We've agreed to build a craft for a university student team that is entering a sea clean-up contest: a radio-controlled surface robot, about 2 m long, that picks floating PET bottles out of harbour water and brings them back. It's one craft this year. The bottles are the half-litre kind, 65 mm across and 210 long, and some are full of water. It should clear a path at least 0.75 m wide and bring home ten bottles, 5 kg in all. A heat lasts 15 minutes and they'll run everything flat out, on one charge. Their chargers are for 14.8 V lithium packs, so plan on 1,140 W at rated load.

It travels in their van, so keep it within 2.2 m long, 1 m wide and 1.5 m high, and under 40 kg so that two people can carry it, all without floats. They bring their own floats, on 26 mm PVC pipe and 25 mm webbing, and can set the waterline where you ask. The basin is tight: it has to go ahead, go sideways and turn on the spot. The driver stands on the quay and needs to see what's coming in and how full it is. If the radio link drops, everything must stop within 0.5 s, and there must be a stop button on board. Students will have their hands around it, so no fingers in driven wheels or gears. It'll hit the quay, so whatever reaches out in front should take 100 N from any side. Expect salt water, spray and rain.

Money is tight, so make it a cheap build they can repair themselves. We have the usual prototype workshop: lathes, mills, saws, welding, sheet work, laser, printers, woodwork, a small casting corner, and outside firms for coating, moulding, gear cutting and circuit boards. Bearings, motors, fasteners and electrical parts come from the catalogue houses.

The designer's answer:

**What the bottles and the basin ask for**

A full bottle weighs 0.5 kg, so ten make the 5 kg. I also allow 2 kg on the way up at once. Bottles must be gathered from 0.75 m, narrowed to something that fits a 1 m craft, lifted out of the water and dropped into a store. The motion has to work at zero speed, which decides the propulsion. One craft a year rules out tooling.

**Belt or scoop**

A hinged scoop is the simple way to lift. With 2 kg on a 0.7 m arm it needs 2 × 9.81 × 0.7 = 14 N m before its own weight, and gathering stops while it tips. An endless belt lifts while the craft keeps moving, so I take the belt.

The shafts are 672 mm apart at 32°, a rise of 672 × sin 32° = 356 mm. The same rise at 20° needs 1,041 mm of belt and adds about 410 mm of craft. The length is 1.94 m now, so that would break the 2.2 m limit.

At 32° a wet bottle slides (tan 32° = 0.62, friction about 0.3), so the belt carries flights: four bristle strips 100 high and two rows of cable-tie prongs 70 high. The widest gap between flights is 13 rows of 32 mm, or 2.6 s at 0.16 m/s.

The belt is 250 wide and takes a 210 bottle lying across it. A belt as wide as the frame could not tip into a basket that stands inside the frame. The bristle strips, 240 wide, pass through a 260 mouth cut in the basket's front wall.

**Gathering 0.75 m into 250 mm**

Fixed flared guides hold a bottle only while the craft moves ahead. Two rotating brushes at the bow pull it in at any speed. Their axes are 456 apart and the tails reach 200, so they sweep 856 mm. The gap in the middle is 56 mm between the longest tails, less than a bottle. The tails are cable ties: they yield, and the team can replace them anywhere.

Between the belt's edge and each side plate lies a lane of 90 mm, wide enough to lose a bottle. A clear 3 mm PET skirt floors each lane, lapping 1.75 mm under the belt and 3.2 mm clear of it. A bottle that lands wholly on a skirt slides back to the brushes.

**Four thrusters at 45°**

Two stern thrusters and a rudder can't move the craft sideways, and a rudder does nothing at rest. Four fixed thrusters, each turned 45°, give ahead, sideways and turning with no steering gear. Printed mounts on the corners of upright posts set the angle.

**Frame**

Welded tube would be stiffer, but on a first craft positions will change. I use 20 × 20 slotted aluminium, with 30 × 30 for the two main posts. The rails are sawn, and joined mostly by cast corner brackets and printed PETG plates; the roots of the brush arms have 8 mm aluminium plates. Printed plates that carry load are solid, and their M5 screws have flanged heads to spread the clamping force.

The floats should hold the waterline about 240 mm above the craft's feet. The brushes then skim the surface, the thrusters are covered and the basket's floor is just clear.

**Drives: need against supply**

All seven motors are one size, 0.5 N m. Those in the thrusters run flooded; the three in air have sealed ball bearings and a winding thermistor.

- Brush: 4 N m peak, which is 4 / 0.2 = 20 N at the tips. Two planetary stages of 5:1 give 25:1, so the motor needs 4 / 25 = 0.16 N m before losses.
- Conveyor: 6 N m peak at a pitch radius of 51.8 mm pulls 116 N. Lifting 2 kg takes 2 × 9.81 × sin 32° = 10 N, and friction roughly as much again. The same reducer and a 2:1 bevel pair make 50:1, so the motor needs 0.12 N m.

In the brush's second stage the sun carries 4 / 5 = 0.8 N m, or 0.8 / 0.0075 / 3 = 36 N on each planet. On nylon teeth 8.4 wide, with a form factor of 0.25, that is 36 / (8.4 × 1.25 × 0.25) = 14 MPa, against a strength of about 45. Planet teeth bend both ways, so their fatigue is to be tested. The planets are printed from nylon powder; the housings are PETG with milled bearing seats. The bevel pair is bought in hardened steel, since it carries the full drive torque on a 7 mm face.

**The belt itself**

A flat fabric belt needs steady tension to grip its pulley, and stretches when wet. Sprockets need none. The belt is 52 rows of two printed modules, laid like bricks on 3 mm stainless rods. They are printed flat, so that the layers lie along the pull. Each hinge has 0.4 mm of play; 52 × 0.4 / 2 = 10.4 mm of shaft travel takes it up, and the jack screws give 20.

The lower shaft runs under water in polymer bushes open to flushing. The drive shaft, above water, has sealed stainless ball bearings.

**Supply and stopping**

Rated load is 77 A at 14.8 V, or 1,140 W. A 27 Ah pack lasts 27 / 77 h = 21 minutes. With every controller at its limit the draw is 4 × 25 + 2 × 10 + 8 = 128 A, under the 150 A main fuse.

The controllers sit in a sealed box, so their heat leaves through two finned sinks that close windows in its floor. A contactor feeds all drives. Its coil is held only while the receiver and the microcontroller both send pulses, and the stop button is in series with it.

Motor cables leave through keyed waterproof sockets with three or five poles, so a thruster plug can't enter a brush socket. Spare length is coiled at the mast feet.

**Building and mending it**

Slot nuts go into the rails before the ends are closed. Then come the base, posts, shelf and mast, the electronics box, the conveyor with its shafts and belt, the brushes and thrusters, and last the mast head and basket. Any hinge rod draws out at the head of the conveyor. The box lid lifts out to port for charging, where no top rail is in the way.

**Check against the brief**

- Ten bottles, 5 kg: the room is met. Seven lie on the 484 mm floor and six nest above; whether they spread aft from the mouth by themselves is to be tested. The upper layer stands up to 29 mm above the mouth's sill, so a rough sea may roll one out. A yielding flap at the sill, which the bristles can pass, is to be worked out before release.
- Path of 0.75 m: met for empty bottles, which ride high. Tails 195 long pass about 30 mm above the water and sweep 846 mm. Full bottles lie awash, where only the lowest tails reach. These are 145 long and sweep 456 + 2 × 145 = 746 mm: just missed. Cut at 150 they would run too deep into the belt's bristle strips to spring aside. So the brushes must stand 6 mm further apart instead: 462 + 2 × 145 = 752 mm. The gap between the longest tails then grows to 462 - 2 × 200 = 62 mm, still less than a bottle. How the arms are set out by 3 mm each is to be worked out with the new struts. The tails' grip on full bottles is to be tested, and whether they still span 750 mm when the water bends them.
- Size: met, 1.94 × 0.86 × 1.29 m against 2.2 × 1 × 1.5 m.
- Under 40 kg: met by estimate, 31 kg; to be weighed.
- 15 minutes at 1,140 W: met on capacity, 20 minutes with the control circuits' 3 A added. With every controller held at its limit it would be 12.
- Ahead, sideways, turning: the layout allows all three; to be tested afloat.
- Driver's view: the intake has its own camera, tilted 47° down. It aims at the water 679 / tan 47° = 633 mm ahead of its lens, between the brushes; whether it covers the full path is to be tried. At the basket, a camera on the mast head would lose about 100 mm of the floor's aft end behind the electronics box, and a strip of about 75 mm near the mouth behind a mast cross bar. So the basket camera hangs from the middle of that bar, clear of the main switch. Its lens is 10 mm lower than the box's heat sinks and 230 above the basket's floor, with nothing in between. From there the floor reaches 50° aft and 43° ahead of straight down; whether the lens covers that is to be tried.
- Stop within 0.5 s: timers set to 0.2 s; to be tested. Stop button: met, on the front of the electronics box.
- Fingers: met at the sprockets and gears, which are enclosed. Met at the lower wheels: their guards need a slot 17 wide for belt adjustment, and a fingertip fits that, so a disc on each end of the shaft covers it. The slot reaches up to 20 + 17 / 2 = 28.5 mm from the shaft's centre, and the disc 30. Met at the bells of the three geared motors: each spins inside a printed sleeve with slots 4 wide, which let heat and water out; how warm the motors run in them is to be tested. Missed at the thrusters: both ends of each nozzle are open and need finger guards before release, which cost some thrust. Their mesh, their fixing round the motor's cable and the thrust that is left are to be worked out and tried. The brushes must stay open, so the main switch is off before hands go near.
- 100 N from any side: missed. I estimate that the 20 × 20 strut under each arm plate bends for good at about 40 N sideways. That is twice what the brush itself produces. It will meet the quay, so both struts must become closed square tube, which resists twisting far better, with joints that need no slot nuts. Those joints, the tube's wall, and whether the arms need it too, are to be worked out for 100 N. So is a stronger arm plate: at the arm's inner screw it sees 100 × 400 / ((22 - 5.5) × 8² / 6) = 227 MPa, against a yield of about 240, and is twisted as well. The 3 mm ABS side plates miss too: a sideways push on their 58° tips gives 6 × 100 / (2 × tan 29° × 3²) = 60 MPa, above a yield of about 40. They must be stiffened or cut back.
- Floats: the fit is met, with 26.5 mm pipe holders and 25 mm straps. The trim is to be tested, since every holder and strap lies aft of the main posts, and the conveyor and brushes lie ahead of them.
- Spray and rain: met at the Wi-Fi router, which stands on the mast. It is an outdoor one, sealed to IP65, since open vents would let the water in. The electronics box is bought to IP65 but cut open for sinks and sockets, so its sealing is to be tested under a hose. Salt water: to be tested over a season. The bevel gears are plain steel in grease and need care.
- Cost: not costed. Most shaped pieces are printed, sawn or laser-cut, and the team can remake them.

The model below doesn't have the closed struts, the stronger arm and side plates, the wider-set brushes, the basket flap and the nozzle guards yet, and the craft isn't released without them.

design.py (build123d, millimetres) builds the pieces and their assembly, and ends with product, the parts list, where each made piece names the folder of its shop programs. Part 1 of 4:

FILE: design.py
"""PET bottle collecting robot: a 2 m surface craft with two gathering brushes, a printed link conveyor and four thrusters."""
import math
from collections import defaultdict
from contextlib import contextmanager

from build123d import *

# The bow points to +x, port is +y, and x = 0 is the back of the main posts. The floats are not fitted.

STARBOARD, PORT = -1, 1
SIDES = {STARBOARD: "starboard", PORT: "port"}
X, Y, Z = Vector(1, 0, 0), Vector(0, 1, 0), Vector(0, 0, 1)
UP = (Align.CENTER, Align.CENTER, Align.MIN)
DOWN = (Align.CENTER, Align.CENTER, Align.MAX)
CUT = Mode.SUBTRACT

# Slotted profile, 20 series: slot 6, core for M5
RAIL, POST = 20, 30
HALF = RAIL / 2
SLOT, LIP, SLOT_WIDE, SLOT_KNEE, SLOT_DEEP, SLOT_FLOOR = 6.2, 1.8, 11, 3.4, 6.1, 5.6
CORE, RAIL_CORNER, END_THREAD = 4.2, 1, 17
EDGE_BREAK = 0.3  # deburred all round each sawn end
POST_VOID, POST_CORNER_VOID = 14, 5.5
SOCKET = 20.4  # printed socket round a rail

# Screws and fits
M3_HOLE, M4_HOLE, M5_HOLE = 3.4, 4.5, 5.5
M3_LYING, M3_SINK, M4_SINK, M5_SINK = 3.6, 6.2, 8, 12.5
TAPPING_PILOT, INSERT_LENGTH, INSERT_DEPTH = 2.3, 6, 8
SLOT_SCREWS, NUT_REACH = (8, 10, 12, 14, 16, 20, 25, 30, 35), 4.5
SCREW_FLANGE, M5_WASHER = 11.8, (10, 5.3, 1)  # on plastic every M5 has a flange (ISO 7380-2) and takes 1.2 N m
PIN_TIGHT, GLUE_GAP, SLIP, LEAD_IN = 0.03, 0.1, 0.3, 0.5  # GLUE_GAP in a machined seat, SLIP in a printed one
WALL, STRAP_WIDE, WINDOW_CORNER = 5, 20, 1.5  # printed brackets
GUSSET, GUSSET_WALL, GUSSET_SCREW = 28, 4.5, 18

# Frame
SIDE_Y = 205
OUTER_Y, INNER_Y = SIDE_Y + HALF, SIDE_Y - HALF
BASE_Z, SHELF_Z, UPPER_Z, TOP_Z, MAST_Z = 14, 215, 494, 675, 1085
BASE_TOP, UPPER_TOP = BASE_Z + HALF, UPPER_Z + HALF
TAIL_X, STERN_X, SHELF_POST_X, MAST_X, POST_X = -875, -648, -303, -10, 15
MID_BAR_X, SPLICE_X, BRACE_X, THRUSTER_POST_X, FORE_BAR_X, TOW_X, BOW_X = 55, 113, 318, 392, 622, 712, 882
SHELF_Y, SHELF_AFT, SHELF_FORE = 120, -345, 215
TOP_POST_TOP, SHELF_POST_TOP, THRUSTER_POST_LENGTH = 704, 334, 270
BRACE_FOOT_Z, BRACE_LENGTH = 28, 200
HOLDER_XS, HOLDER_BORE, HOLDER_DROP, HOLDER_SCREW = (-807, -98), 26.5, 27, 11  # bore for 26 mm PVC pipe
CLIP_XS, CLIP_SCREW = {STARBOARD: (-495, -300), PORT: (-420, -224)}, 23
CABLE_CLIP_Z, CABLE_CLIP_EYE, CABLE_CLIP_LONG = 389, 26, 16
SPLICE_LENGTH, SPLICE_SCREW, SADDLE_SCREW, TOW_SCREW = 56, 16, 22, 16
STRAPS = {"Aft": (-592, -561), "Fore": (-64, -81)}  # x at the upper rail and at the base rail
WEBBING, WEBBING_THICK, BUCKLE_Z, KEEPER_OFFSET, STRAP_TAIL_Z = 25, 1.2, 312, 23, 262
GRILLE, GRILLE_SLOT, GRILLE_PITCH, GRILLE_SLOTS = (300, 72, 4), (8, 40), 14, 20

# Conveyor: u runs down the slope from the drive shaft, w stands square to it
SLOPE, DRIVE_X, DRIVE_Z = 32, 226, 498
CONVEYOR = Plane(Pos(DRIVE_X, 0, DRIVE_Z) * Rot(0, SLOPE, 0))
U, W = CONVEYOR.x_dir, CONVEYOR.z_dir
RAIL_W, RAIL_U, CONVEYOR_LENGTH = -54, -200, 985
PLATE, PLATE_LOW, PLATE_HIGH, PLATE_END = 3, -66, 164, 790
PLATE_START = {STARBOARD: -50, PORT: -78}
PLATE_SCREWS = {STARBOARD: (64, 607), PORT: (-63, 607)}
NOTCH_X, NOTCH_RADIUS, DRIVE_CUTOUT = 706, 25, 44
TIP_HOLE, TIP_HOLE_INSET, PATCH = 4, 10, (54, 54, 0.3)
PATCHES = {STARBOARD: (430, 66, 39), PORT: (470, 45, 0)}  # u, w and turn of the tape on each plate
SPARE_HOLES = {STARBOARD: [(665, 24)], PORT: [(-36, 18), (63, RAIL_W)]}
PLATE_Y = OUTER_Y + PLATE
STRUT_Y, STRUT_U, STRUT_W, STRUT_LENGTH = PLATE_Y + HALF, 196, -412, 700
ARM_X, ARM_Z, ARM_DROOP, ARM_LENGTH, BRUSH_AT = 463, 474, 5, 440, 414
ARM_PLATE_WIDE, ARM_PLATE_THICK, ARM_PLATE_WINDOW = 22, 8, (14, 8)
ARM = Plane(Pos(ARM_X, 0, ARM_Z) * Rot(0, ARM_DROOP, 0))

# Belt
PITCH, TEETH, RUN = 32, 10, 21
ROWS, CENTRES, STEP_ANGLE = 2 * RUN + TEETH, RUN * PITCH, 360 / TEETH
PITCH_RADIUS = PITCH / 2 / math.sin(math.pi / TEETH)
BELT_W = PITCH / 2 / math.tan(math.pi / TEETH)
BELT_WIDE, LINK_THICK, CELL, LINK_PLAY = 250, 10, 12.5, 0.5
LONG_CELLS, SHORT_CELLS, ROW_KEY = 12, 8, (4.5, 2.5)
HINGE_ROD, HINGE_HOLE, TOOTH_WINDOW, PRONG_HOLE = 3, 3.4, (12, 9), 3.4
BRISTLE_ROWS, PRONG_ROWS = (6, 19, 32, 45), (13, 39)
CLOSING_ROD, LEAD_ROW = 49, ROWS - TEETH // 2  # the rod that goes in last, at the head of the conveyor, and the row that is leaving the sprockets
ROD_SEAT, ROD_HEAD, ROD_TIP, ROD_THREAD, ROD_CHAMFER = BELT_WIDE / 2 + 0.2, (5, 1.5), 5.5, 8, 0.3
HEAD_POCKET = (7, 4.2)  # sinks the prongs' and the screws' heads under the belt's inner face
BRISTLE_BACK, BRISTLE_HIGH, BRISTLE_SCREW_Y, PRONG_HIGH = (14, 240, 9), 100, 87.5, 70
WHEEL_YS, WHEEL_RADIUS, SPROCKET_WIDE, IDLER_WIDE = (-75, 0, 75), 44, 8, 12
GUIDE_GROOVE, GUIDE_RIDGE = 2.4, 2.2  # a vee on each idler wheel runs in the belt's inner face and keeps it on its track
TOOTH = ((-7, 5.6), (-5, 5.2), (-3, 4.3), (0, 3.9), (3, 2.2))  # height from the hinge line, and half width: hollow, so that a row swings off it freely
HUB, HUB_END, HUB_PIN_AT, WHEEL_PIN = 28, 18, 12, 4
SHAFT, JOURNAL, SHAFT_END = 14, 12, 206
BEARINGS = {6001: (12, 28, 8, 17.1), 608: (8, 22, 7, 12.5), 6900: (10, 22, 6, 13.8), 6704: (20, 27, 4, 22.4)}  # bore, outside, width, inner ring; all rubber-sealed (2RS)
IDLER_BUSH, BUSH_FLANGE, THRUST_WASHER, BUSH_PLAY, IDLER_END_PLAY = (14, 12), (20, 1), (24, 1.5), 0.06, 0.3  # the idler runs under water
IDLER_SHOULDER = INNER_Y - BUSH_FLANGE[1] - THRUST_WASHER[1] - IDLER_END_PLAY
BLOCK_RADIUS, BLOCK_SCREW, BLOCK_FOOT = 18, 26, 34
TAKE_UP, JACK_LUG, JACK_HIGH, JACK_SCREW_W, JACK_LENGTH = 20, 38, 18, 12.5, 40  # half of the take-up is for the hinges' play, the rest for warmth and wear
JACK_GAP, JACK_WALL, JACK_FOOT, JACK_FOOT_SCREW = 2, 10, 26, 18
SUPPORT_ROD, SUPPORT_US, SUPPORT_W, SUPPORT_END, STAND_SCREW = 8, (250, 482), 33, 209, 16
STRIP, STRIP_Y, STRIP_U, STRIP_LENGTH = (12, 22), 50, 60, 552
SPACER, SPACER_WALL, SPACER_PLAY = 10, 0.8, 0.3
GUARD_RADIUS, GUARD_Y, GUARD_SCREW, GUARD_PILOT, GUARD_HOLE = 39, 118, 25, 11, SHAFT + 3  # inside the belt's loop, at both ends
SLOT_COVER, SLOT_COVER_HUB = (60, 3), 20  # covers the idler cheek's slot at either end of the take-up
SKIRT_LAP, SKIRT_GAP, SKIRT_OVER, SKIRT_RELIEF, SKIRT_NOTCH = 2, 1, 40, 12, 20  # past each shaft the skirt's edge steps back from the hinge rods
SKIRT_Y, SKIRT_W = BELT_WIDE / 2 - SKIRT_LAP, SUPPORT_W + SPACER / 2  # it laps under the belt's edge and lies on the support rods
SKIRT_BRACKET_US, SKIRT_SCREW_YS = (60, 590), (145, 185)
SKIRT_POST, SKIRT_LEDGE, SKIRT_REACH, SKIRT_ARM = 11, 4, 58, (13, 22)  # the arm's depth at its tip and at its root

# Motor, flooded in the thrusters and on ball bearings elsewhere: z = 0 is its nose face, the bell hangs below
MOTOR_HUB, MOTOR_BELL, MOTOR_SHAFT, MOTOR_LENGTH = 40, 36, 5, 40
ARM_TIP, ARM_TIP_WIDE, ARM_SCREW_Z, ARM_TOP, ARM_BOTTOM = 45, 8, -16, -11, -21
NOSE_SCREW, BELL_SCREW = 15, 13
BEARING_TUBE, BUSH_OUTSIDE, BUSH_TOP, BUSH_BOTTOM = 11, 7, -7, -33
MOTOR_BEARING = (8, 2.5)  # MF85-2RS, in the three motors that run in air
NOSE_CONE, MOTOR_CAP = 27, 8
NOZZLE, NOZZLE_SEAT, PROPELLER, PAD_RADIUS, PAD_Z, PAD_HOLES = 98, 47, 76, 52, -37, 19
THRUSTER_Z, MOUNT_REACH, MOUNT_HIGH, MOUNT_SCREW, MOUNT_SEAT = 85, 23, 78, 30, 13

# Planetary reducer, 25:1, the same in all three drives, closed on top and packed with silicone grease: z = 0 is its cover's underside
MODULE, SUN, PLANET, ANNULUS, PRESSURE_ANGLE, BACKLASH = 1.25, 12, 18, 48, 25, 0.15
ORBIT, STAGE_RATIO = MODULE * (SUN + PLANET) / 2, 1 + ANNULUS / SUN
FLOOR, CARRIER, CARRIER_THICK, GEAR_FACE, END_PLAY = 6, 48, 5, 8.4, 0.3
CARRIER_Z, STAGE = FLOOR + 0.6, CARRIER_THICK + GEAR_FACE + 2 * END_PLAY
ROOF_Z, HOUSING_TOP, ROOF_BORE, COVER_SCREW = CARRIER_Z + 2 * STAGE, 40, 24, 42
PILOT_RIM, BOSS, BOSS_LENGTH, COLLAR = (64, 68, 2), 30, 14, (12, 1.2)
OUTPUT_BEARING_ZS = (-BOSS_LENGTH, CARRIER_Z - COLLAR[1] - BEARINGS[608][2])
PLANET_PIN, PLANET_BORE, PIN_FLOOR = 4, 4.3, 1.5
OUTPUT, OUTPUT_HEAD, OUTPUT_STUB, OUTPUT_PILOT, PILOT_LENGTH, CROSS_PIN, CROSS_PIN_Z = 8, 10, 24, 4, 6, 3, -18
RING, RING_SEAT, RING_SCREW, RING_THICK = 100, 49, 51, ARM_TOP - ARM_BOTTOM
COUPLING, COUPLING_Z, COUPLING_GRIP = MOTOR_BELL, HOUSING_TOP + 1, 4
COUPLING_SINK = 6.4  # counterbore for an M3 cap screw
BELL_GUARD, BELL_GUARD_TOP, BELL_GUARD_SLOT = (42, 46, 64), -15.5, 4  # inside, outside and foot; it ends just under the motor's arms

# Brushes, measured down from the arm's centre line
SLEEVE_LENGTH, SLEEVE_SCREW, SLEEVE_WINDOW, BRUSH_MOTOR_DROP, BRUSH_GEAR_DROP = 52, 13, (12, 10), 20, 116
BRUSH_MOTOR_Z = BRUSH_GEAR_DROP - BRUSH_MOTOR_DROP
BRUSH_HOUSING, LOBE_WIDE, CAGE_POST, CAGE_FOOT, CAGE_SCREW_Z = 78, 24, 10, 14, 21
CLEVIS, CLEVIS_BORE, CLEVIS_HUB, CLEVIS_LENGTH, CLEVIS_FLATS, CLEVIS_SCREW, CLEVIS_SCREW_Z = 40, OUTPUT + 0.1, 25, 38, 18, 10, -31
PADDLE, PADDLE_TOP, TIE_BAR, TIE_BAR_AT = (150, 72, 6), -12, 26, 59
TIE_TOP, TIE_WIDE, TIE_THICK, TIE_HEAD = -34, 3.6, 1.1, 5
TUFT_REACHES = (200, 185, 150, 200, 190, 150, 195, 150, 180, 150, 150, 145)  # from the top; the lowest tails are trimmed to clear the belt
TIES, TUFT_RISE, TUFT_FALL, TUFT_STRAY = len(TUFT_REACHES), 26, 8, 22
PADDLE_POSE = {STARBOARD: 88, PORT: 100}

# Conveyor drive, outside the starboard plate
GEAR_Y, DRIVE_HOUSING, DRIVE_MOTOR_Z, RING_SPACER = -275, 82, 89, 9
BEVEL_BOX, BEVEL_UP, BEVEL_DOWN, BEVEL_COVER = (72, 64), 44, 38, 4
BEVEL_MODULE, BEVEL_PINION, BEVEL_WHEEL, BEVEL_FACE = 1.5, 15, 30, 7
BEVEL_ROOM, BEVEL_PIN_Y, BEVEL_BEARING_Y, BEVEL_SHAFT_Y, BEVEL_DRAIN = 50, 17.5, 22, 7, 6
BEVEL_PIN_LENGTH = 18  # a punch through the drain drives it clear of the shaft, so that the wheel and the bearings come off
JOURNAL_RELIEF, WHEEL_SEAT = 11.8, 9.97  # each bearing is pressed over its own width only
BEVEL_SCREWS, BEVEL_SCREW_SEAT, BRACKET_SCREW, BRACKET_SCREW_W, BEVEL_COVER_SCREW = (60, 44), -24, 12, -31, (20, 34)

# Electronics box: z = 0 is its underside
BOX_X, BOX, BOX_WALL, BOX_RIM, RIM_THICK, BOX_LID = -356, (392, 430, 122), 3, 6, 6, 34
SEAL_LINE, TONGUE, GROOVE, GASKET = 1.5, (2, 3), (4, 5), 3  # the tongue squeezes the sponge gasket by a third: 165 N all round
BOX_SCREW_X, LATCH_Y, LATCH_WIDE, LATCH_LUG, BARB = 172, 180, 44, 26, 0.4
SEALING_WASHER, PANEL_SEAL, SQUEEZE = (11, 5, 1.5), 1, 0.2  # thicknesses as tightened; each seal is squeezed by a fifth
SOCKET_XS, SOCKET_Z, SOCKET_HOLE, PLUG_END = (-124, -45, 34, 113), 69, 21, 72
POLES = {STARBOARD: (3, 3, 5, 5), PORT: (3, 3, 5, 2)}  # thrusters 3, motors with a thermistor 5, mast 2: no plug fits another kind's socket
STOP_Y, SWITCH_Y, KNOB_HOLE = -83, 123, 16
VENT_HOLE, VENT_Z = 12, 96  # in the aft wall
KNOB_X, SOCKET_Y = BOX[0] / 2 + PANEL_SEAL, BOX[1] / 2 + PANEL_SEAL
TRAY, TRAY_Z, TRAY_SCREWS = (350, 224, 2), 12, (330, 200)
TRAY_TOP = TRAY_Z + TRAY[2]
BATTERY, BATTERY_X, BATTERY_STRAP_Y, BATTERY_STRAP = (78, 170, 70), -118, 50, (20, 1.5)
CONTROLLER, CONTROLLER_Y = (26, 50, 12), 150
SINK, SINK_BASE, SINK_RIB, SINK_FIN, SINK_FINS, SINK_PITCH = (80, 18, 310), 4, (10, 11), 1.6, 7, 8  # under the floor, between the upper rails
SINK_WINDOW, SINK_THREAD = (284, 58), 6
SINK_SCREWS = [(x, side * (SINK[0] - SINK_RIB[0]) / 2) for x in (-147, -49, 49, 147) for side in SIDES]  # along and across
CONTROLLERS = [(side, x) for side in SIDES for x in SOCKET_XS][:7]  # the eighth socket feeds the mast
BOARD, BOARD_AT, BOARD_HOLES, STANDOFF = (90, 120, 1.6), (55, -45), (80, 110), 8
COMPUTER, COMPUTER_AT, COMPUTER_HOLES = (85, 56), (80, 62), (58, 49)  # Raspberry Pi hole pattern
RECEIVER, RECEIVER_AT = (24, 36, 12), (135, 0)
FOOTED = {  # size, place on the tray and distance between the two screws
    "Fuse block": ((60, 110, 32), (-38, -42), 122),
    "Contactor": ((46, 46, 46), (8, 70), 58),
    "Main fuse": ((28, 56, 26), (-60, 68), 68),
    "Control fuse": ((16, 30, 22), (-32, 68), 42),
    "Converter": ((34, 46, 20), (135, -62), 58),
}
BOARD_PLUGS = {"supply": (37, 40), "stop": (37, 24), "coil": (37, 8), "converter": (37, -8), "computer": (-8, 53), "thermistor": (-24, 53), "receiver": (-28, -53)}
SIGNAL_PLUGS = [(-38, 39 - 13 * k) for k in range(7)]
FOOT_THICK, CLINCH_M3_HOLE, STANDOFF_HOLE = 3, 4.2, 4.2

# Cables
THRUSTER_CABLE, MOTOR_CABLE, MAST_CABLE = 8, 7, 6  # 3 x 2.5 mm2; 3 x 1.5 + 2 x 0.25 mm2; 2 x 1.5 mm2
MAIN_LEAD, BRANCH_LEAD = 9, 3  # 25 and 2.5 mm2
COIL_X, COIL_Z, COILS, COIL_PITCH, STRUT_BAND = -46, 482, ((236, 74), (254, 64)), 7.2, -22  # y and radius of each coil
COIL_TIE = (10, 1.5)
ARM_BANDS, MAST_BANDS, BANDED = {STARBOARD: 356, PORT: 160}, (745, 930), HALF + 3.6
BAR_BAND = 135  # keeps the mast cable on its cross bar, clear of the flights
BAND_WINDOW = (24, 10)  # in the side plate, behind the strut

# Basket
BASKET_X, BASKET_BOTTOM, BASKET_TOP, BASKET_HIGH, BASKET_WALL = -88, (488, 296), (508, 316), 168, 2
BASKET_STOP, BASKET_PLAY = 12, 1
BASKET_MOUTH = (260, 74)  # cut out of the front wall: the bristles' tips pass 10 from its sides and its sill

# Mast head
ROUTER, ROUTER_X, ROUTER_Y, ROUTER_HOLDER_Y, ROUTER_SCREWS = (150, 260, 30), 8, 10, 62, (-24, 32)
CAMERA, CAMERA_FOOT, CAMERA_SCREW, CAMERA_DROP, CAMERA_PAD = (58, 106), 64, 25, 62, 7
BOW_CAMERA, BASKET_CAMERA, CAMERA_DIP = (58, 10, MAST_Z), (-58, 0, TOP_Z), 47  # x, y and the height of the bar that each hangs from
SPLITTER, SPLITTER_Y, SPLITTER_TIES = (20, 46, 16), -110, 24


def slope(u, w, y=0):
    """A point given along and square to the conveyor."""
    return CONVEYOR.from_local_coords((u, y, w))


def on_slope(u, w):
    return slope(u, w).X, slope(u, w).Z


def on_arm(along):
    point = ARM.from_local_coords((along, 0, 0))
    return point.X, point.Z


# Rails: length, and cross holes as (distance from the start, direction across the section)
RAILS = {
    "Aft base rail": (SPLICE_X - STERN_X + HALF, [(x - STERN_X + HALF, "y") for x in (STERN_X, MID_BAR_X, SPLICE_X - SPLICE_SCREW)]),
    "Fore base rail": (BOW_X - SPLICE_X, [(SPLICE_SCREW, "y"), (FORE_BAR_X - SPLICE_X, "y")]),
    "Base bar": (2 * INNER_Y, []),
    "Fore base bar": (2 * INNER_Y, []),
    "Cross bar": (2 * INNER_Y, []),
    "Aft shelf bar": (2 * INNER_Y, [(INNER_Y + side * SHELF_Y, "x") for side in SIDES]),
    "Fore shelf bar": (2 * SIDE_Y - POST, [(SIDE_Y - POST / 2 + side * SHELF_Y, "x") for side in SIDES]),
    "Shelf rail": (SHELF_FORE - SHELF_AFT, []),
    "Shelf post": (SHELF_POST_TOP - BASE_TOP, []),
    "Stern post": (UPPER_Z - HALF - BASE_TOP, []),
    "Main post": (UPPER_TOP - BASE_TOP, []),
    "Upper rail": (-TAIL_X, []),
    "Top post": (TOP_POST_TOP - UPPER_TOP, [(TOP_Z - UPPER_TOP, "x")]),
    "Mast post": (MAST_Z + HALF - UPPER_TOP, [(TOP_Z - UPPER_TOP, "x")]),
    "Top rail": (MAST_X - STERN_X - RAIL, []),
    "Thruster post": (THRUSTER_POST_LENGTH, []),
    "Conveyor rail": (CONVEYOR_LENGTH, []),
    "Strut": (STRUT_LENGTH, []),
    "Brace": (BRACE_LENGTH, []),
    "Brush arm": (ARM_LENGTH, []),
}
BLACK_RAILS = ("Base bar", "Cross bar", "Aft shelf bar", "Fore shelf bar", "Shelf rail", "Shelf post", "Top post")
TAPPED_ENDS = {"Base bar": (0, 1), "Fore base bar": (0, 1), "Top rail": (0, 1), "Shelf rail": (1,)}

# Joint plates: screws as (x, z) on each of the two members that they join
POST_FOOT = [(POST_X - 12, BASE_Z), (POST_X + 12, BASE_Z)], [(POST_X, BASE_TOP + 9), (POST_X, BASE_TOP + 23)]
STRUT_FOOT = [(170, BASE_Z), (204, BASE_Z)], [on_slope(STRUT_U, STRUT_W + 40), on_slope(STRUT_U, STRUT_W + 14)]
BRACE_FOOT = [(BRACE_X - 10, BASE_Z), (BRACE_X + 10, BASE_Z)], [(BRACE_X, BRACE_FOOT_Z + 8)]
BRACE_HEAD = [(BRACE_X, 180), (BRACE_X, 218)], [on_slope(STRUT_U, -190), on_slope(STRUT_U, -232)]
ARM_ROOT = [on_arm(38), on_arm(14)], [on_slope(STRUT_U, 72), on_slope(STRUT_U, 44)]
ARM_KNEE = on_slope(STRUT_U, 96)
CONVEYOR_FOOT = [(828, BASE_Z), (870, BASE_Z)], [on_slope(776, RAIL_W), on_slope(738, RAIL_W)]
CONVEYOR_HEAD = [on_slope(-188, RAIL_W), on_slope(-150, RAIL_W)], [(POST_X, 455), (POST_X, 480)]
THIN_PLATE, STEPPED_PLATE, FOOT_PLATE = 4, 5.4, 7
POST_STEP, STRUT_STEP = (POST - RAIL) / 2, STRUT_Y + HALF - OUTER_Y


# ---------------------------------------------------------------- features
def toward(at, way, across=None):
    """A place at a point, with its z along way."""
    return Plane(at, x_dir=across, z_dir=way).location


def boss(d, at, way, length, mode=Mode.ADD):
    with Locations(toward(at, way)):
        Cylinder(d / 2, length, align=UP, mode=mode)


def bore(d, at, way, depth):
    boss(d, at, way, depth, CUT)


def lead_in(d, at, way):
    with Locations(toward(at, way)):
        Cone(d / 2 + LEAD_IN, d / 2, LEAD_IN, align=UP, mode=CUT)


def teardrop(d, at, way, roof, depth):
    """A lying hole with a pointed roof, which prints without support."""
    bore(d, at, way, depth)
    with BuildSketch(Plane(at, x_dir=roof, z_dir=way)) as tip:
        Polygon((0, 0), polar(d / 2, -45), (d / math.sqrt(2), 0), polar(d / 2, 45), align=None)
    extrude(tip.sketch, amount=depth, mode=CUT)


def block(xs, ys, zs, mode=Mode.ADD):
    with Locations((min(xs), min(ys), min(zs))):
        Box(abs(xs[1] - xs[0]), abs(ys[1] - ys[0]), abs(zs[1] - zs[0]), align=Align.MIN, mode=mode)


def both(size):
    return -size / 2, size / 2


def polar(radius, angle, z=0):
    return Vector(radius * math.cos(math.radians(angle)), radius * math.sin(math.radians(angle)), z)


def corners(pattern):
    return [(x, y) for x in both(pattern[0]) for y in both(pattern[1])]


def turned(*points, mode=Mode.ADD):
    """Revolves an outline of (radius, z) about z."""
    with BuildSketch(Plane.XZ) as half:
        Polygon(*points, align=None)
    revolve(half.sketch, Axis.Z, mode=mode)


def straps(*chains, wide=STRAP_WIDE):
    """A sketch of round-ended straps from point to point."""
    with BuildSketch() as outline:
        for chain in chains:
            for a, b in zip(chain, chain[1:]):
                SlotCenterPoint((Vector(a) + Vector(b)) / 2, b, wide)
        for window in outline.face().inner_wires():
            fillet(window.vertices(), WINDOW_CORNER)
    return outline.sketch


def flank(radius, teeth, module, thinner):
    """Half the angle that an involute tooth takes at this radius."""
    pitch, pressure = module * teeth / 2, math.radians(PRESSURE_ANGLE)
    here = math.acos(min(1, pitch * math.cos(pressure) / radius))
    return math.degrees((math.pi * module / 2 - thinner) / 2 / pitch + math.tan(pressure) - pressure - math.tan(here) + here)


def gear_outline(teeth, z, first=0, inner=False):
    """Stub involute teeth, the first at that angle; for an annulus, the room inside it."""
    pitch = MODULE * teeth / 2
    root, tip = (pitch - 0.9 * MODULE, pitch + 1.2 * MODULE) if inner else (pitch - 1.2 * MODULE, pitch + 0.9 * MODULE)
    start = max(root, pitch * math.cos(math.radians(PRESSURE_ANGLE)))
    radii = (start, (start + tip) / 2, tip)
    halves = [flank(r, teeth, MODULE, -BACKLASH if inner else BACKLASH) for r in radii]
    with BuildSketch(Plane.XY.offset(z)) as outline:
        with BuildLine():
            for k in range(teeth):
                middle, following = first + k * 360 / teeth, first + (k + 1) * 360 / teeth
                rise, fall = ([polar(r, middle + way * h) for r, h in zip(radii, halves)] for way in (-1, 1))
                gap = [fall[0], polar(root, middle + halves[0]), polar(root, following - halves[0]), polar(start, following - halves[0])]
                ThreePointArc(*rise)
                Line(rise[2], fall[2])
                ThreePointArc(*fall)
                Polyline(*(gap if start > root else gap[1:3]))
        make_face()
    return outline.sketch


# ---------------------------------------------------------------- rails
def rail_outline(size):
    h = size / 2
    half_slot = [(h, SLOT / 2), (h - LIP, SLOT / 2), (h - LIP, SLOT_WIDE / 2), (h - SLOT_KNEE, SLOT_WIDE / 2), (h - SLOT_DEEP, SLOT_FLOOR / 2)]
    face = [(x, -y) for x, y in half_slot] + half_slot[::-1] + [(h, h)]
    return [(c * x - s * y, s * x + c * y) for c, s in ((1, 0), (0, 1), (-1, 0), (0, -1)) for x, y in face]


def post_voids():
    """Centres and sizes of the square voids in the 30 x 30 profile."""
    reach = POST - 4 - POST_CORNER_VOID
    return [((0, 0), POST_VOID)] + [(at, POST_CORNER_VOID) for at in corners((reach, reach))]


def rail(name):
    length, holes = RAILS[name]
    size = POST if name == "Main post" else RAIL
    with BuildPart() as part:
        with BuildSketch() as section:
            Polygon(*rail_outline(size), align=None)
            fillet(section.vertices().sort_by_distance((0, 0, 0))[-4:], RAIL_CORNER)
            if size == RAIL:
                Circle(CORE / 2, mode=CUT)
            else:
                for at, void in post_voids():
                    with Locations(at):
                        Rectangle(void, void, mode=CUT)
        extrude(amount=length)
        chamfer([edge for end in part.faces().filter_by(Axis.Z) for edge in end.outer_wire().edges()], EDGE_BREAK)
        for at, across in holes:
            way = X if across == "x" else Y
            bore(M5_HOLE, Z * at - way * size / 2, way, size)
        for end in TAPPED_ENDS.get(name, ()):
            bore(5, Z * length * end, -Z if end else Z, END_THREAD)
    return part.part


def make_aft_base_rail():
    return rail("Aft base rail")


def make_fore_base_rail():
    return rail("Fore base rail")


def make_base_bar():
    return rail("Base bar")


def make_fore_base_bar():
    return rail("Fore base bar")


def make_cross_bar():
    return rail("Cross bar")


def make_aft_shelf_bar():
    return rail("Aft shelf bar")


def make_fore_shelf_bar():
    return rail("Fore shelf bar")


def make_shelf_rail():
    return rail("Shelf rail")


def make_shelf_post():
    return rail("Shelf post")


def make_stern_post():
    return rail("Stern post")


def make_main_post():
    return rail("Main post")


def make_upper_rail():
    return rail("Upper rail")


def make_top_post():
    return rail("Top post")


def make_mast_post():
    return rail("Mast post")


def make_top_rail():
    return rail("Top rail")


def make_thruster_post():
    return rail("Thruster post")


def make_conveyor_rail():
    return rail("Conveyor rail")


def make_strut():
    return rail("Strut")


def make_brace():
    return rail("Brace")


def make_brush_arm():
    return rail("Brush arm")


# ---------------------------------------------------------------- printed frame fittings
def joint_plate(screws, thick, step=0):
    """A plate over two members, with its outer face at z = 0 and its first screw at the origin; a pad reaches the first member, which lies further in by step."""
    origin = Vector(screws[0][0])
    first, second = ([Vector(p) - origin for p in member] for member in screws)
    with BuildPart() as part:
        extrude(straps(first + second + first[:1]), amount=thick)
        if step:
            extrude(straps(first, wide=STRAP_WIDE - 4), amount=thick + step)
        with Locations(*first, *second):
            Hole(M5_HOLE / 2)
    return part.part


def other_hand(piece):
    with BuildPart() as part:
        add(piece)
        mirror(about=Plane.XY, mode=Mode.REPLACE)
    return part.part


def make_strut_foot_port():
    return joint_plate(STRUT_FOOT, FOOT_PLATE, STRUT_STEP)


def make_strut_foot_starboard():
    return other_hand(make_strut_foot_port())


def make_brace_foot():
    return joint_plate(BRACE_FOOT, FOOT_PLATE, STRUT_STEP)


def make_brace_plate():
    return joint_plate(BRACE_HEAD, WALL)


def make_arm_plate():
    """Aluminium, painted red: it carries the whole arm, and a push of 100 N on the brush from any side."""
    origin = Vector(ARM_ROOT[0][0])
    chain = [Vector(p) - origin for p in (ARM_ROOT[0][0], ARM_KNEE, ARM_ROOT[1][1])]
    with BuildPart() as part:
        with BuildSketch() as outline:
            add(straps(chain, wide=ARM_PLATE_WIDE))
            fillet(outline.vertices().sort_by_distance((chain[0] + chain[1] + chain[2]) / 3)[0], 6)
            with Locations(*[Vector(p) - origin for member in ARM_ROOT for p in member]):
                Circle(M5_HOLE / 2, mode=CUT)
            with Locations((Vector(ARM_ROOT[1][0]) + Vector(ARM_ROOT[1][1])) / 2 - origin):
                SlotOverall(*ARM_PLATE_WINDOW, rotation=90 - SLOPE, mode=CUT)
        extrude(amount=ARM_PLATE_THICK)
    return part.part


def make_conveyor_foot_port():
    return joint_plate(CONVEYOR_FOOT, THIN_PLATE, PLATE)


def make_conveyor_foot_starboard():
    return other_hand(make_conveyor_foot_port())


def make_conveyor_inner_foot():
    return joint_plate(CONVEYOR_FOOT, WALL)


def make_conveyor_head_port():
    return joint_plate(CONVEYOR_HEAD, STEPPED_PLATE, POST_STEP)


def make_conveyor_head_starboard():
    return other_hand(make_conveyor_head_port())


def make_post_foot():
    """Fittings on a rail's side have z = 0 on that side, x along the rail and y upward."""
    wide, high, face = 42, 52, POST_STEP + STEPPED_PLATE
    with BuildPart() as part:
        with BuildSketch():
            with Locations((0, high / 2 - HALF)):
                RectangleRounded(wide, high, 4)
        extrude(amount=face)
        block(both(wide), (HALF - 0.2, high), (0, POST_STEP), CUT)
        with Locations(*[(x - POST_X, z - BASE_Z, face) for member in POST_FOOT for x, z in member]):
            Hole(M5_HOLE / 2)
    return part.part


def make_splice():
    """Its two bolts go right through the rails, so that it doesn't hold by friction."""
    with BuildPart() as part:
        block(both(SPLICE_LENGTH), both(2 * BASE_Z), (-RAIL, WALL))
        fillet(part.edges().filter_by(Axis.Z), 2)
        block(both(SPLICE_LENGTH), both(SOCKET), (-RAIL, 0), CUT)
        with GridLocations(2 * SPLICE_SCREW, 0, 2, 1):
            Hole(M5_HOLE / 2)
    return part.part


def make_strap_keeper():
    """Keeps a strap from sliding, and is a foot on land."""
    with BuildPart() as part:
        block(both(18), (-BASE_Z, HALF), (-RAIL, WALL))
        fillet(part.edges().filter_by(Axis.Z), 2)
        block(both(18), (-HALF, HALF), (-RAIL, 0), CUT)
        Hole(M5_HOLE / 2)
    return part.part


def make_tow_eye():
    with BuildPart() as part:
        with BuildSketch() as outline:
            Polygon((-32, -BASE_Z), (32, -BASE_Z), (32, HALF), (0, 32), (-32, HALF), align=None)
            fillet(outline.vertices(), 6)
            with Locations((0, 18)):
                Circle(5, mode=CUT)
        extrude(amount=WALL)
        with GridLocations(2 * TOW_SCREW, 0, 2, 1):
            Hole(M5_HOLE / 2)
    return part.part


def make_pipe_holder():
    wide = 40
    with BuildPart() as part:
        with BuildSketch(Plane.XY.offset(-RAIL)):
            with Locations((0, -HOLDER_DROP)):
                Circle(wide / 2)
                Rectangle(wide, HOLDER_DROP + HALF, align=(Align.CENTER, Align.MIN))
                Circle(HOLDER_BORE / 2, mode=CUT)
        extrude(amount=RAIL + WALL)
        block(both(wide), (-HALF, HALF), (-RAIL, 0), CUT)
        lead_in(HOLDER_BORE, (0, -HOLDER_DROP, WALL), -Z)
        with GridLocations(2 * HOLDER_SCREW, 0, 2, 1):
            Hole(M5_HOLE / 2)
    return part.part


def make_box_clip():
    with BuildPart() as part:
        with BuildSketch() as outline:
            Polygon((-10, -HALF), (32, -HALF), (32, 36), (14, 36), (14, HALF), (-10, HALF), align=None)
            fillet(outline.vertices(), 2)
        extrude(amount=WALL)
        Hole(M5_HOLE / 2)
    return part.part


def make_cable_clip():
    with BuildPart() as part:
        extrude(straps([(0, 0), (CABLE_CLIP_EYE, 0)], wide=16), amount=WALL)
        boss(16, (CABLE_CLIP_EYE, 0, 0), Z, CABLE_CLIP_LONG)
        bore(MOTOR_CABLE + 0.6, (CABLE_CLIP_EYE, 0, 0), Z, CABLE_CLIP_LONG)
        block((CABLE_CLIP_EYE, CABLE_CLIP_EYE + 8), both(MOTOR_CABLE - 1), (0, CABLE_CLIP_LONG), CUT)
        Hole(M5_HOLE / 2)
    return part.part


def make_basket_stop():
    with BuildPart() as part:
        with BuildSketch():
            RectangleRounded(BASKET_STOP, RAIL, 2)
            Circle(M5_HOLE / 2, mode=CUT)
        extrude(amount=WALL)
    return part.part


def make_post_saddle():
    with BuildPart() as part:
        block(both(2 * SADDLE_SCREW + 18), both(RAIL), (0, WALL))
        block(both(SOCKET + 2 * WALL), both(RAIL), (0, RAIL + WALL))
        block(both(SOCKET), both(RAIL), (0, RAIL), CUT)
        with GridLocations(SADDLE_SCREW, 0, 3, 1):
            Hole(M5_HOLE / 2)
    return part.part


def make_thruster_mount():
    """Sits on a post's corner and turns the thruster by 45 degrees; the pad looks along (1, 1)."""
    out, along = polar(1, 45), polar(1, 135)
    face, tail = HALF + WALL, -HALF + 2
    with BuildPart() as part:
        with BuildSketch() as outline:
            Polygon((HALF, HALF), (HALF, tail), (face + 4, tail), out * MOUNT_REACH - along * 16, out * MOUNT_REACH + along * 16, (tail, face + 4), (tail, HALF), align=None)
            fillet(outline.vertices().sort_by_distance((HALF, HALF, 0))[3:], 2)
        extrude(amount=MOUNT_HIGH / 2, both=True)
        for z in both(2 * MOUNT_SCREW):
            for way in (X, Y):
                bore(M5_HOLE, Z * z, way, MOUNT_HIGH)
                bore(M5_SINK, Z * z + way * face, way, MOUNT_HIGH)
        for a, z in corners((PAD_HOLES, PAD_HOLES)):
            bore(M3_HOLE, along * a + Z * z, out, MOUNT_REACH)
            bore(M3_SINK, along * a + Z * z, out, MOUNT_SEAT)
    return part.part


def make_grille():
    wide, high, thick = GRILLE
    with BuildPart() as part:
        with BuildSketch():
            with Locations((0, high / 2 - HALF)):
                RectangleRounded(wide, high, 10)
            with Locations((0, high / 2)):
                with GridLocations(GRILLE_PITCH, 0, GRILLE_SLOTS, 1):
                    SlotOverall(GRILLE_SLOT[1], GRILLE_SLOT[0], rotation=90, mode=CUT)
            with GridLocations(2 * SHELF_Y, 0, 2, 1):
                Circle(M5_HOLE / 2, mode=CUT)
        extrude(amount=thick)
    return part.part


# ---------------------------------------------------------------- conveyor
def plate_holes(side):
    feet = [CONVEYOR.to_local_coords(Vector(x, 0, z)).X for x, z in CONVEYOR_FOOT[1]]
    return [*PLATE_SCREWS[side], STRUT_U + HALF + GUSSET_SCREW, *feet]


def side_plate(side):
    """The notch for the brush is plumb and level when the plate is fitted."""
    tip = slope(PLATE_END, PLATE_HIGH)
    notch = CONVEYOR.to_local_coords(Vector(NOTCH_X, 0, tip.Z))
    shoulder = notch.X - (PLATE_HIGH - notch.Z) * math.tan(math.radians(SLOPE))
    start = PLATE_START[side]
    head = [(start, DRIVE_CUTOUT), (DRIVE_CUTOUT, DRIVE_CUTOUT), (DRIVE_CUTOUT, PLATE_LOW)] if side == STARBOARD else [(start, PLATE_LOW)]
    with BuildPart() as part:
        with BuildSketch() as outline:
            Polygon(*head, (PLATE_END, PLATE_LOW), (PLATE_END, PLATE_HIGH), (notch.X, notch.Z), (shoulder, PLATE_HIGH), (start, PLATE_HIGH), align=None)
            by_distance = outline.vertices().sort_by_distance((notch.X, notch.Z, 0))
            fillet(by_distance[1:], 2)
            fillet(outline.vertices().sort_by_distance((notch.X, notch.Z, 0))[0], NOTCH_RADIUS)
            with Locations(*[(u, RAIL_W) for u in plate_holes(side)]):
                Circle(M5_HOLE / 2, mode=CUT)
            with Locations((PLATE_END - TIP_HOLE_INSET, PLATE_HIGH - 1.6 * TIP_HOLE_INSET), *SPARE_HOLES[side]):
                Circle(TIP_HOLE / 2, mode=CUT)
            with Locations((STRUT_U, STRUT_BAND)):
                RectangleRounded(*BAND_WINDOW, 1, mode=CUT)
        extrude(amount=PLATE)
    return part.part


def make_side_plate_starboard():
    return side_plate(STARBOARD)


def make_side_plate_port():
    return side_plate(PORT)


def make_tape_patch():
    with BuildPart() as part:
        Box(*PATCH, align=UP)
    return part.part


def belt_module(cells):
    """Knuckles take turns on the two hinge lines. A tongue and a notch at one end lock the two modules of a row, so that it is laid as one."""
    reach, wide, end = LINK_THICK / 2 + LINK_PLAY, CELL - LINK_PLAY, cells * CELL
    with BuildPart() as part:
        block((reach, PITCH - reach), (LINK_PLAY / 2, end - LINK_PLAY / 2), both(LINK_THICK))
        for k in range(cells):
            hinge = PITCH * (k % 2)
            with BuildSketch(Plane.XZ.offset(-(k + 0.5) * CELL)):
                SlotCenterPoint(((hinge + PITCH / 2) / 2, 0), (hinge, 0), LINK_THICK)
                with Locations((hinge, 0)):
                    Circle(HINGE_HOLE / 2, mode=CUT)
            extrude(amount=wide / 2, both=True)
        block((PITCH / 2 - SLIP - ROW_KEY[0], PITCH / 2 - SLIP), (end - LINK_PLAY, end + ROW_KEY[1]), (0.2, LINK_THICK / 2))
        block((PITCH / 2, PITCH / 2 + 2 * SLIP + ROW_KEY[0]), (end - ROW_KEY[1] - LINK_PLAY, end), (0, LINK_THICK / 2), CUT)
        with Locations(*[(PITCH / 2, k * CELL) for k in range(2, cells, 2)]):
            Box(*TOOTH_WINDOW, LINK_THICK, mode=CUT)
        with Locations(*[(PITCH / 2, k * CELL) for k in range(1, cells, 2)]):
            Box(PRONG_HOLE, PRONG_HOLE, LINK_THICK, mode=CUT)
            with Locations((0, 0, -LINK_THICK / 2)):
                Cylinder(HEAD_POCKET[0] / 2, HEAD_POCKET[1], align=UP, mode=CUT)
        with BuildSketch(Plane.YZ.offset(-reach)):
            with Locations(*[(y + BELT_WIDE / 2, -LINK_THICK / 2) for y in WHEEL_YS if y + BELT_WIDE / 2 < end]):
                Polygon((-GUIDE_GROOVE, 0), (GUIDE_GROOVE, 0), (0, GUIDE_GROOVE), align=None)
        extrude(amount=PITCH + 2 * reach, mode=CUT)
    return part.part


def make_long_belt_module():
    return belt_module(LONG_CELLS)


def make_short_belt_module():
    return belt_module(SHORT_CELLS)


def round_bar(d, length):
    with BuildPart() as part:
        Cylinder(d / 2, length)
    return part.part


def make_hinge_rod():
    """Headed, and threaded M3 for a lock nut. Any rod draws out to starboard at the head of the conveyor."""
    with BuildPart() as part:
        boss(HINGE_ROD, Z * -ROD_SEAT, Z, 2 * ROD_SEAT + ROD_TIP)
        chamfer(part.edges().sort_by(Axis.Z)[-1], ROD_CHAMFER)
        boss(ROD_HEAD[0], Z * -ROD_SEAT, -Z, ROD_HEAD[1])
    return part.part


def make_support_rod():
    return round_bar(SUPPORT_ROD, 2 * (SUPPORT_END - SPACER_PLAY))


def spacer(room):
    return sleeve(SPACER, SPACER - 2 * SPACER_WALL, both(room - 2 * SPACER_PLAY))


def make_inner_spacer():
    return spacer(2 * STRIP_Y - STRIP[0])


def make_outer_spacer():
    return spacer(INNER_Y - STRIP_Y - STRIP[0] / 2)


def make_wear_strip():
    with BuildPart() as part:
        block((0, STRIP_LENGTH), both(STRIP[0]), both(STRIP[1]))
        for u in SUPPORT_US:
            bore(SUPPORT_ROD + SLIP, (u - STRIP_U, -STRIP[0] / 2, 0), Y, STRIP[0])
        bore(TAPPING_PILOT, (0, 0, 0), X, GUARD_PILOT)
        bore(TAPPING_PILOT, (STRIP_LENGTH, 0, 0), -X, GUARD_PILOT)
    return part.part


def make_guard_wall():
    with BuildPart() as part:
        block((-WALL, 0), both(2 * GUARD_Y), both(2 * GUARD_RADIUS))
        for side in SIDES:
            block((0, WALL), (side * GUARD_Y, side * (GUARD_Y - GUARD_PILOT - 3)), both(2 * GUARD_RADIUS))
            bore(M3_HOLE, (0, side * STRIP_Y, SUPPORT_W), -X, WALL)
            for z in both(2 * GUARD_SCREW):
                bore(TAPPING_PILOT, (0, side * GUARD_Y, z), Y * -side, GUARD_PILOT)
    return part.part


def cheek(travel):
    with BuildPart() as part:
        with BuildSketch():
            Circle(GUARD_RADIUS)
            Rectangle(STRIP_U + WALL, 2 * GUARD_RADIUS, align=(Align.MIN, Align.CENTER))
            if travel:
                SlotCenterPoint((-travel / 2, 0), (0, 0), GUARD_HOLE, mode=CUT)
            else:
                Circle(GUARD_HOLE / 2, mode=CUT)
            with Locations(*[(STRIP_U, y) for y in both(2 * GUARD_SCREW)]):
                Circle(M3_HOLE / 2, mode=CUT)
        extrude(amount=THIN_PLATE)
    return part.part


def make_guard_cheek():
    """Closes round the drive shaft, so that no finger reaches the sprockets."""
    return cheek(0)


def make_idler_cheek():
    """Its slot lets the idler move as the belt is tightened."""
    return cheek(TAKE_UP)


def make_slot_cover():
    """A disc on a hub, loose on the idler shaft between the cheek and the thrust washer; it moves with the shaft and keeps fingers out of the cheek's slot."""
    long = IDLER_SHOULDER - GUARD_Y - THIN_PLATE - 2 * SPACER_PLAY
    with BuildPart() as part:
        boss(SLOT_COVER[0], (0, 0, 0), Z, SLOT_COVER[1])
        boss(SLOT_COVER_HUB, (0, 0, 0), Z, long)
        bore(SHAFT + SLIP, (0, 0, 0), Z, long)
    return part.part


def belt_wheel(wide, toothed):
    with BuildPart() as part:
        with BuildSketch():
            Circle(WHEEL_RADIUS)
            if toothed:
                with PolarLocations(BELT_W, TEETH, start_angle=90):
                    Polygon(*[(x, -y) for x, y in TOOTH], *TOOTH[::-1], align=None)
            with PolarLocations(28, 5, start_angle=90):
                Circle(9, mode=CUT)
        extrude(amount=wide / 2, both=True)
        if not toothed:
            turned((WHEEL_RADIUS, -GUIDE_RIDGE), (WHEEL_RADIUS + GUIDE_RIDGE, 0), (WHEEL_RADIUS, GUIDE_RIDGE))
        boss(HUB, (0, 0, 0), Z, HUB_END)
        Hole((SHAFT + SLIP) / 2)
        lead_in(SHAFT + SLIP, (0, 0, -wide / 2), Z)
        bore(WHEEL_PIN, (0, -HUB / 2, HUB_PIN_AT), Y, HUB)
    return part.part

def make_sprocket():
    return belt_wheel(SPROCKET_WIDE, True)


def make_idler_wheel():
    return belt_wheel(IDLER_WIDE, False)


def shaft_pins(driven):
    """Cross holes: place along the shaft and diameter."""
    return [(y + HUB_PIN_AT, WHEEL_PIN) for y in WHEEL_YS] + [(GEAR_Y + BEVEL_PIN_Y, WHEEL_PIN)] * driven


def gear_end():
    """The drive shaft's steps from its starboard end inward: diameter, and the place where it ends."""
    seat, small = GEAR_Y + BEVEL_BEARING_Y, BEARINGS[6900]
    return [(WHEEL_SEAT, seat), (small[0], seat + small[2]), (JOURNAL_RELIEF, -INNER_Y - BEARINGS[6001][2]), (JOURNAL, -INNER_Y)]


def belt_shaft(start, steps, pins):
    with BuildPart() as part:
        for d, end in steps:
            boss(d, Z * start, Z, end - start)
            start = end
        ends = part.edges().filter_by(GeomType.CIRCLE).sort_by(Axis.Z)
        chamfer([ends[0], ends[-1]], LEAD_IN)
        for z, d in pins:
            bore(d, (0, -SHAFT / 2, z), Y, SHAFT)
    return part.part


def make_drive_shaft():
    return belt_shaft(GEAR_Y + BEVEL_SHAFT_Y, [*gear_end(), (SHAFT, INNER_Y), (JOURNAL, SHAFT_END)], shaft_pins(True))


def make_idler_shaft():
    journal = JOURNAL - BUSH_PLAY
    return belt_shaft(-SHAFT_END, [(journal, -IDLER_SHOULDER), (SHAFT, IDLER_SHOULDER), (journal, SHAFT_END)], shaft_pins(False))


def pedestal(radius, high, foot, screw):
    """A round-topped block on a foot, for the top of a conveyor rail; z points to the belt."""
    with BuildPart() as part:
        with BuildSketch() as outline:
            Circle(radius)
            Rectangle(2 * radius, high, align=(Align.CENTER, Align.MAX))
            with Locations((0, -high + WALL / 2)):
                Rectangle(2 * foot, WALL)
            fillet([v for v in outline.vertices() if abs(v.Y + high - WALL) < 0.01 and abs(v.X) < foot - 1], 2)
        extrude(amount=HALF, both=True)
        for x in both(2 * screw):
            bore(M5_HOLE, (x, -high, 0), Y, WALL)
    return part.part


def make_pillow_block():
    outside, wide = BEARINGS[6001][1] + GLUE_GAP, BEARINGS[6001][2]
    with BuildPart() as part:
        add(pedestal(BLOCK_RADIUS, -RAIL_W - HALF, BLOCK_FOOT, BLOCK_SCREW))
        with Locations((0, 0, HALF)):
            CounterBoreHole(12, outside / 2, wide)
        lead_in(outside, (0, 0, HALF), -Z)
    return part.part


def make_idler_block():
    """Open right through, so that water flushes the bush; the jack screw bears on either lug."""
    high = -RAIL_W - HALF
    with BuildPart() as part:
        add(pedestal(BLOCK_RADIUS, high, BLOCK_FOOT, BLOCK_SCREW))
        for end in (-1, 1):
            block((end * (JACK_LUG - WALL), end * JACK_LUG), (-high, JACK_HIGH - high), both(RAIL))
        Hole(IDLER_BUSH[0] / 2)
        lead_in(IDLER_BUSH[0], (0, 0, HALF), -Z)
    return part.part


def make_idler_bush():
    """z = 0 lies under its flange."""
    with BuildPart() as part:
        Cylinder(IDLER_BUSH[0] / 2, IDLER_BUSH[1] - BUSH_FLANGE[1], align=DOWN)
        Cylinder(BUSH_FLANGE[0] / 2, BUSH_FLANGE[1], align=UP)
        Hole(JOURNAL / 2 + 0.02)
    return part.part


def make_thrust_washer():
    return sleeve(THRUST_WASHER[0], JOURNAL + 0.1, (0, THRUST_WASHER[1]))


def make_jack_block():
    """On the conveyor rail above the idler block, which it faces at x = 0; its screw tightens the belt and squares the shaft."""
    with BuildPart() as part:
        block((-JACK_FOOT, 0), both(RAIL), (0, WALL))
        block((-JACK_WALL, 0), both(RAIL), (0, JACK_HIGH))
        bore(M5_HOLE, (-JACK_FOOT_SCREW, 0, 0), Z, WALL)
        bore(M4_HOLE, (0, 0, JACK_SCREW_W), -X, JACK_WALL)
        bore(5, (0, 0, JACK_SCREW_W), -X, INSERT_LENGTH)
    return part.part


def make_rod_stand():
    with BuildPart() as part:
        add(pedestal(8, SUPPORT_W - RAIL_W - HALF, STAND_SCREW + 8, STAND_SCREW))
        bore(SUPPORT_ROD + SLIP, (0, 0, HALF), -Z, SUPPORT_END - INNER_Y)
        lead_in(SUPPORT_ROD + SLIP, (0, 0, HALF), -Z)
    return part.part


def make_skirt():
    """Clear sheet that closes the lane between the belt's top run and a side plate, below the brushes' sweep; turned over for starboard.
    x runs down the slope from the drive shaft, and y outward from the edge under the belt. The take-up's screws stay open from above."""
    start, end, jack = -SKIRT_OVER, CENTRES + SKIRT_OVER, CENTRES - JACK_LUG - JACK_GAP - JACK_FOOT
    wide, narrow = OUTER_Y - SKIRT_GAP - SKIRT_Y, INNER_Y - SKIRT_GAP - SKIRT_Y
    belt_edge = [(start, SKIRT_RELIEF), (-SKIRT_RELIEF, SKIRT_RELIEF), (0, 0), (CENTRES, 0), (CENTRES + SKIRT_RELIEF, SKIRT_RELIEF), (end, SKIRT_RELIEF)]
    with BuildPart() as part:
        with BuildSketch() as outline:
            Polygon(*belt_edge, (end, narrow), (jack, narrow), (jack, wide), (start, wide), align=None)
            with Locations(*[(u, wide) for u in SUPPORT_US]):
                Rectangle(SKIRT_NOTCH, 2 * (wide - narrow), mode=CUT)
            fillet(outline.vertices(), 2)
            with Locations(*[(u, y - SKIRT_Y) for u in SKIRT_BRACKET_US for y in SKIRT_SCREW_YS]):
                Circle(M3_HOLE / 2, mode=CUT)
        extrude(amount=PLATE)
    return part.part


def make_skirt_bracket():
    """On the conveyor rail's inner face, which is z = 0; its ledge sits on the rail's top and keeps it upright, and its post stands back from the jack screw's key."""
    top, (tip, root) = SKIRT_W - RAIL_W, SKIRT_ARM
    back = [(-HALF, 0), (HALF, 0), (HALF, -SKIRT_LEDGE), (HALF + SKIRT_LEDGE, -SKIRT_LEDGE), (HALF + 2 * SKIRT_LEDGE, SKIRT_GAP), (top, SKIRT_GAP)]
    with BuildPart() as part:
        with BuildSketch(Plane.YZ) as outline:
            Polygon(*back, (top, SKIRT_REACH), (top - tip, SKIRT_REACH), (top - root, SKIRT_POST), (-HALF, SKIRT_POST), align=None)
            fillet(outline.vertices().sort_by_distance((top - root, SKIRT_POST, 0))[0], WALL)
        extrude(amount=STRAP_WIDE / 2, both=True)
        bore(M5_HOLE, (0, 0, 0), Z, SKIRT_POST)
        for y in SKIRT_SCREW_YS:
            bore(TAPPING_PILOT, (0, top, INNER_Y - y), -Y, GUARD_PILOT)
    return part.part


def make_bristle_strip():
    thick, long, high = BRISTLE_BACK
    tufts = 30
    with BuildPart() as part:
        Box(thick, long, high, align=UP)
        for row, lean in enumerate((-14, -7, 0, 7, 14)):
            tall = BRISTLE_HIGH - high
            edge = [(long * (k / 2 / tufts - 0.5), tall - (3 * ((k + row) % 3) if k % 2 else 22 + 9 * ((k + row) % 4))) for k in range(2 * tufts + 1)]
            with BuildSketch(Plane((lean / 3, 0, high - 1), x_dir=Y, z_dir=X.rotate(Axis.Y, lean))):  # one row of tufts
                Polygon((2 - long / 2, 0), (long / 2 - 2, 0), *edge[::-1], align=None)
            extrude(amount=0.6, both=True)
        for y in both(2 * BRISTLE_SCREW_Y):
            bore(TAPPING_PILOT, (0, y, 0), Z, high - 1.5)
    return part.part


def make_prong():
    """A cable tie pushed up through the belt and locked by a second head."""
    seat = HEAD_POCKET[1] - LINK_THICK
    with BuildPart() as part:
        with BuildSketch(Plane.XZ):
            with BuildLine():
                Polyline((-0.5, 42), (-0.5, seat), (0.5, seat), (0.5, 42))
                TangentArc((0.5, 42), (-11, PRONG_HIGH), tangent=(0, 1))
                Line((-11, PRONG_HIGH), (-11.7, PRONG_HIGH - 0.7))
                TangentArc((-0.5, 42), (-11.7, PRONG_HIGH - 0.7), tangent=(0, 1))
            make_face()
        extrude(amount=1.25, both=True)
        with Locations((0, 0, 2), (0, 0, seat - 2)):
            Box(4.6, 4.6, 4)
    return part.part


# ---------------------------------------------------------------- motor and thruster
def motor_base(seat):
    with BuildPart() as part:
        Cylinder(MOTOR_HUB / 2, 14, align=DOWN)
        Cylinder(BEARING_TUBE / 2, -BUSH_BOTTOM, align=DOWN)
        for angle in range(0, 360, 90):
            with BuildSketch(Plane.XZ.rotated((0, 0, angle))):
                Polygon((19, -1), (19, -13.5), (39, ARM_BOTTOM + 1), (39, ARM_TOP), align=None)
            extrude(amount=2.5, both=True)
        with BuildSketch(Plane.XY.offset(ARM_BOTTOM)):
            Rectangle(RING, ARM_TIP_WIDE)
            Rectangle(ARM_TIP_WIDE, RING)
            Circle(ARM_TIP, mode=Mode.INTERSECT)
            Circle(ARM_TIP - 7, mode=CUT)
        extrude(amount=RING_THICK)
        CounterBoreHole(seat / 2, 11, -BUSH_TOP)
        for angle in range(0, 360, 90):
            bore(3, polar(ARM_TIP, angle, ARM_SCREW_Z), polar(-1, angle), 6.5)
        with GridLocations(0, 2 * NOSE_SCREW, 1, 2):
            Hole(1.5, 8)
    return part.part


def make_motor_base():
    return motor_base(BUSH_OUTSIDE)


def make_dry_motor_base():
    return motor_base(MOTOR_BEARING[0])


def make_dry_motor_bearing():
    outside, wide = MOTOR_BEARING
    with BuildPart() as part:
        Cylinder(outside / 2, wide - 0.6, align=DOWN)
        Cylinder(outside / 2 + 0.6, 0.6, align=UP)
        Hole(MOTOR_SHAFT / 2 + 0.03)
    return part.part


def make_motor_stator():  # twelve coated coils
    with BuildPart() as part:
        with BuildSketch(Plane.XY.offset(-31)):
            Circle(14.2)
            with PolarLocations(12, 12):
                Rectangle(7, 1.2, mode=CUT)
            Circle(BEARING_TUBE / 2, mode=CUT)
        extrude(amount=14)
    return part.part


def make_motor_bush():
    with BuildPart() as part:
        Cylinder(BUSH_OUTSIDE / 2, 6, align=DOWN)
        Cylinder(4.5, 0.8, align=UP)
        Hole(MOTOR_SHAFT / 2 + 0.03)
    return part.part


def make_motor_collar():
    with BuildPart() as part:
        Cylinder(5, 5, align=UP)
        Hole(MOTOR_SHAFT / 2)
    return part.part


def make_motor_rotor():
    with BuildPart() as part:
        with BuildSketch(Plane.XY.offset(-MOTOR_LENGTH)):
            Circle(MOTOR_BELL / 2)
        extrude(amount=25)
        with BuildSketch(Plane.XY.offset(BUSH_BOTTOM - 1)):  # fourteen magnets
            Circle(14.6)
            with PolarLocations(15, 14):
                Rectangle(2.6, 1.5)
        extrude(amount=20, mode=CUT)
        boss(MOTOR_SHAFT, (0, 0, -MOTOR_LENGTH - 2), Z, MOTOR_LENGTH + 1)
        for x in both(2 * BELL_SCREW):
            bore(3, (x, 0, -MOTOR_LENGTH), Z, 5.6)
    return part.part


def motor_nose(high, shoulder):
    with BuildPart() as part:
        with BuildSketch(Plane.XZ):
            with BuildLine():
                Polyline((0, high), (0, 0), (MOTOR_HUB / 2, 0))
                Spline((MOTOR_HUB / 2, 0), shoulder, (0, high), tangents=((0, 1), (-1, 0)))
            make_face()
        revolve(axis=Axis.Z)
        for y in both(2 * NOSE_SCREW):
            bore(M3_HOLE, (0, y, 0), Z, 4)
            bore(M3_SINK, (0, y, 4), Z, high)
    return part.part


def make_nose_cone():
    return motor_nose(NOSE_CONE, (14, 18))


def make_motor_cap():
    return motor_nose(MOTOR_CAP, (18, 5.5))
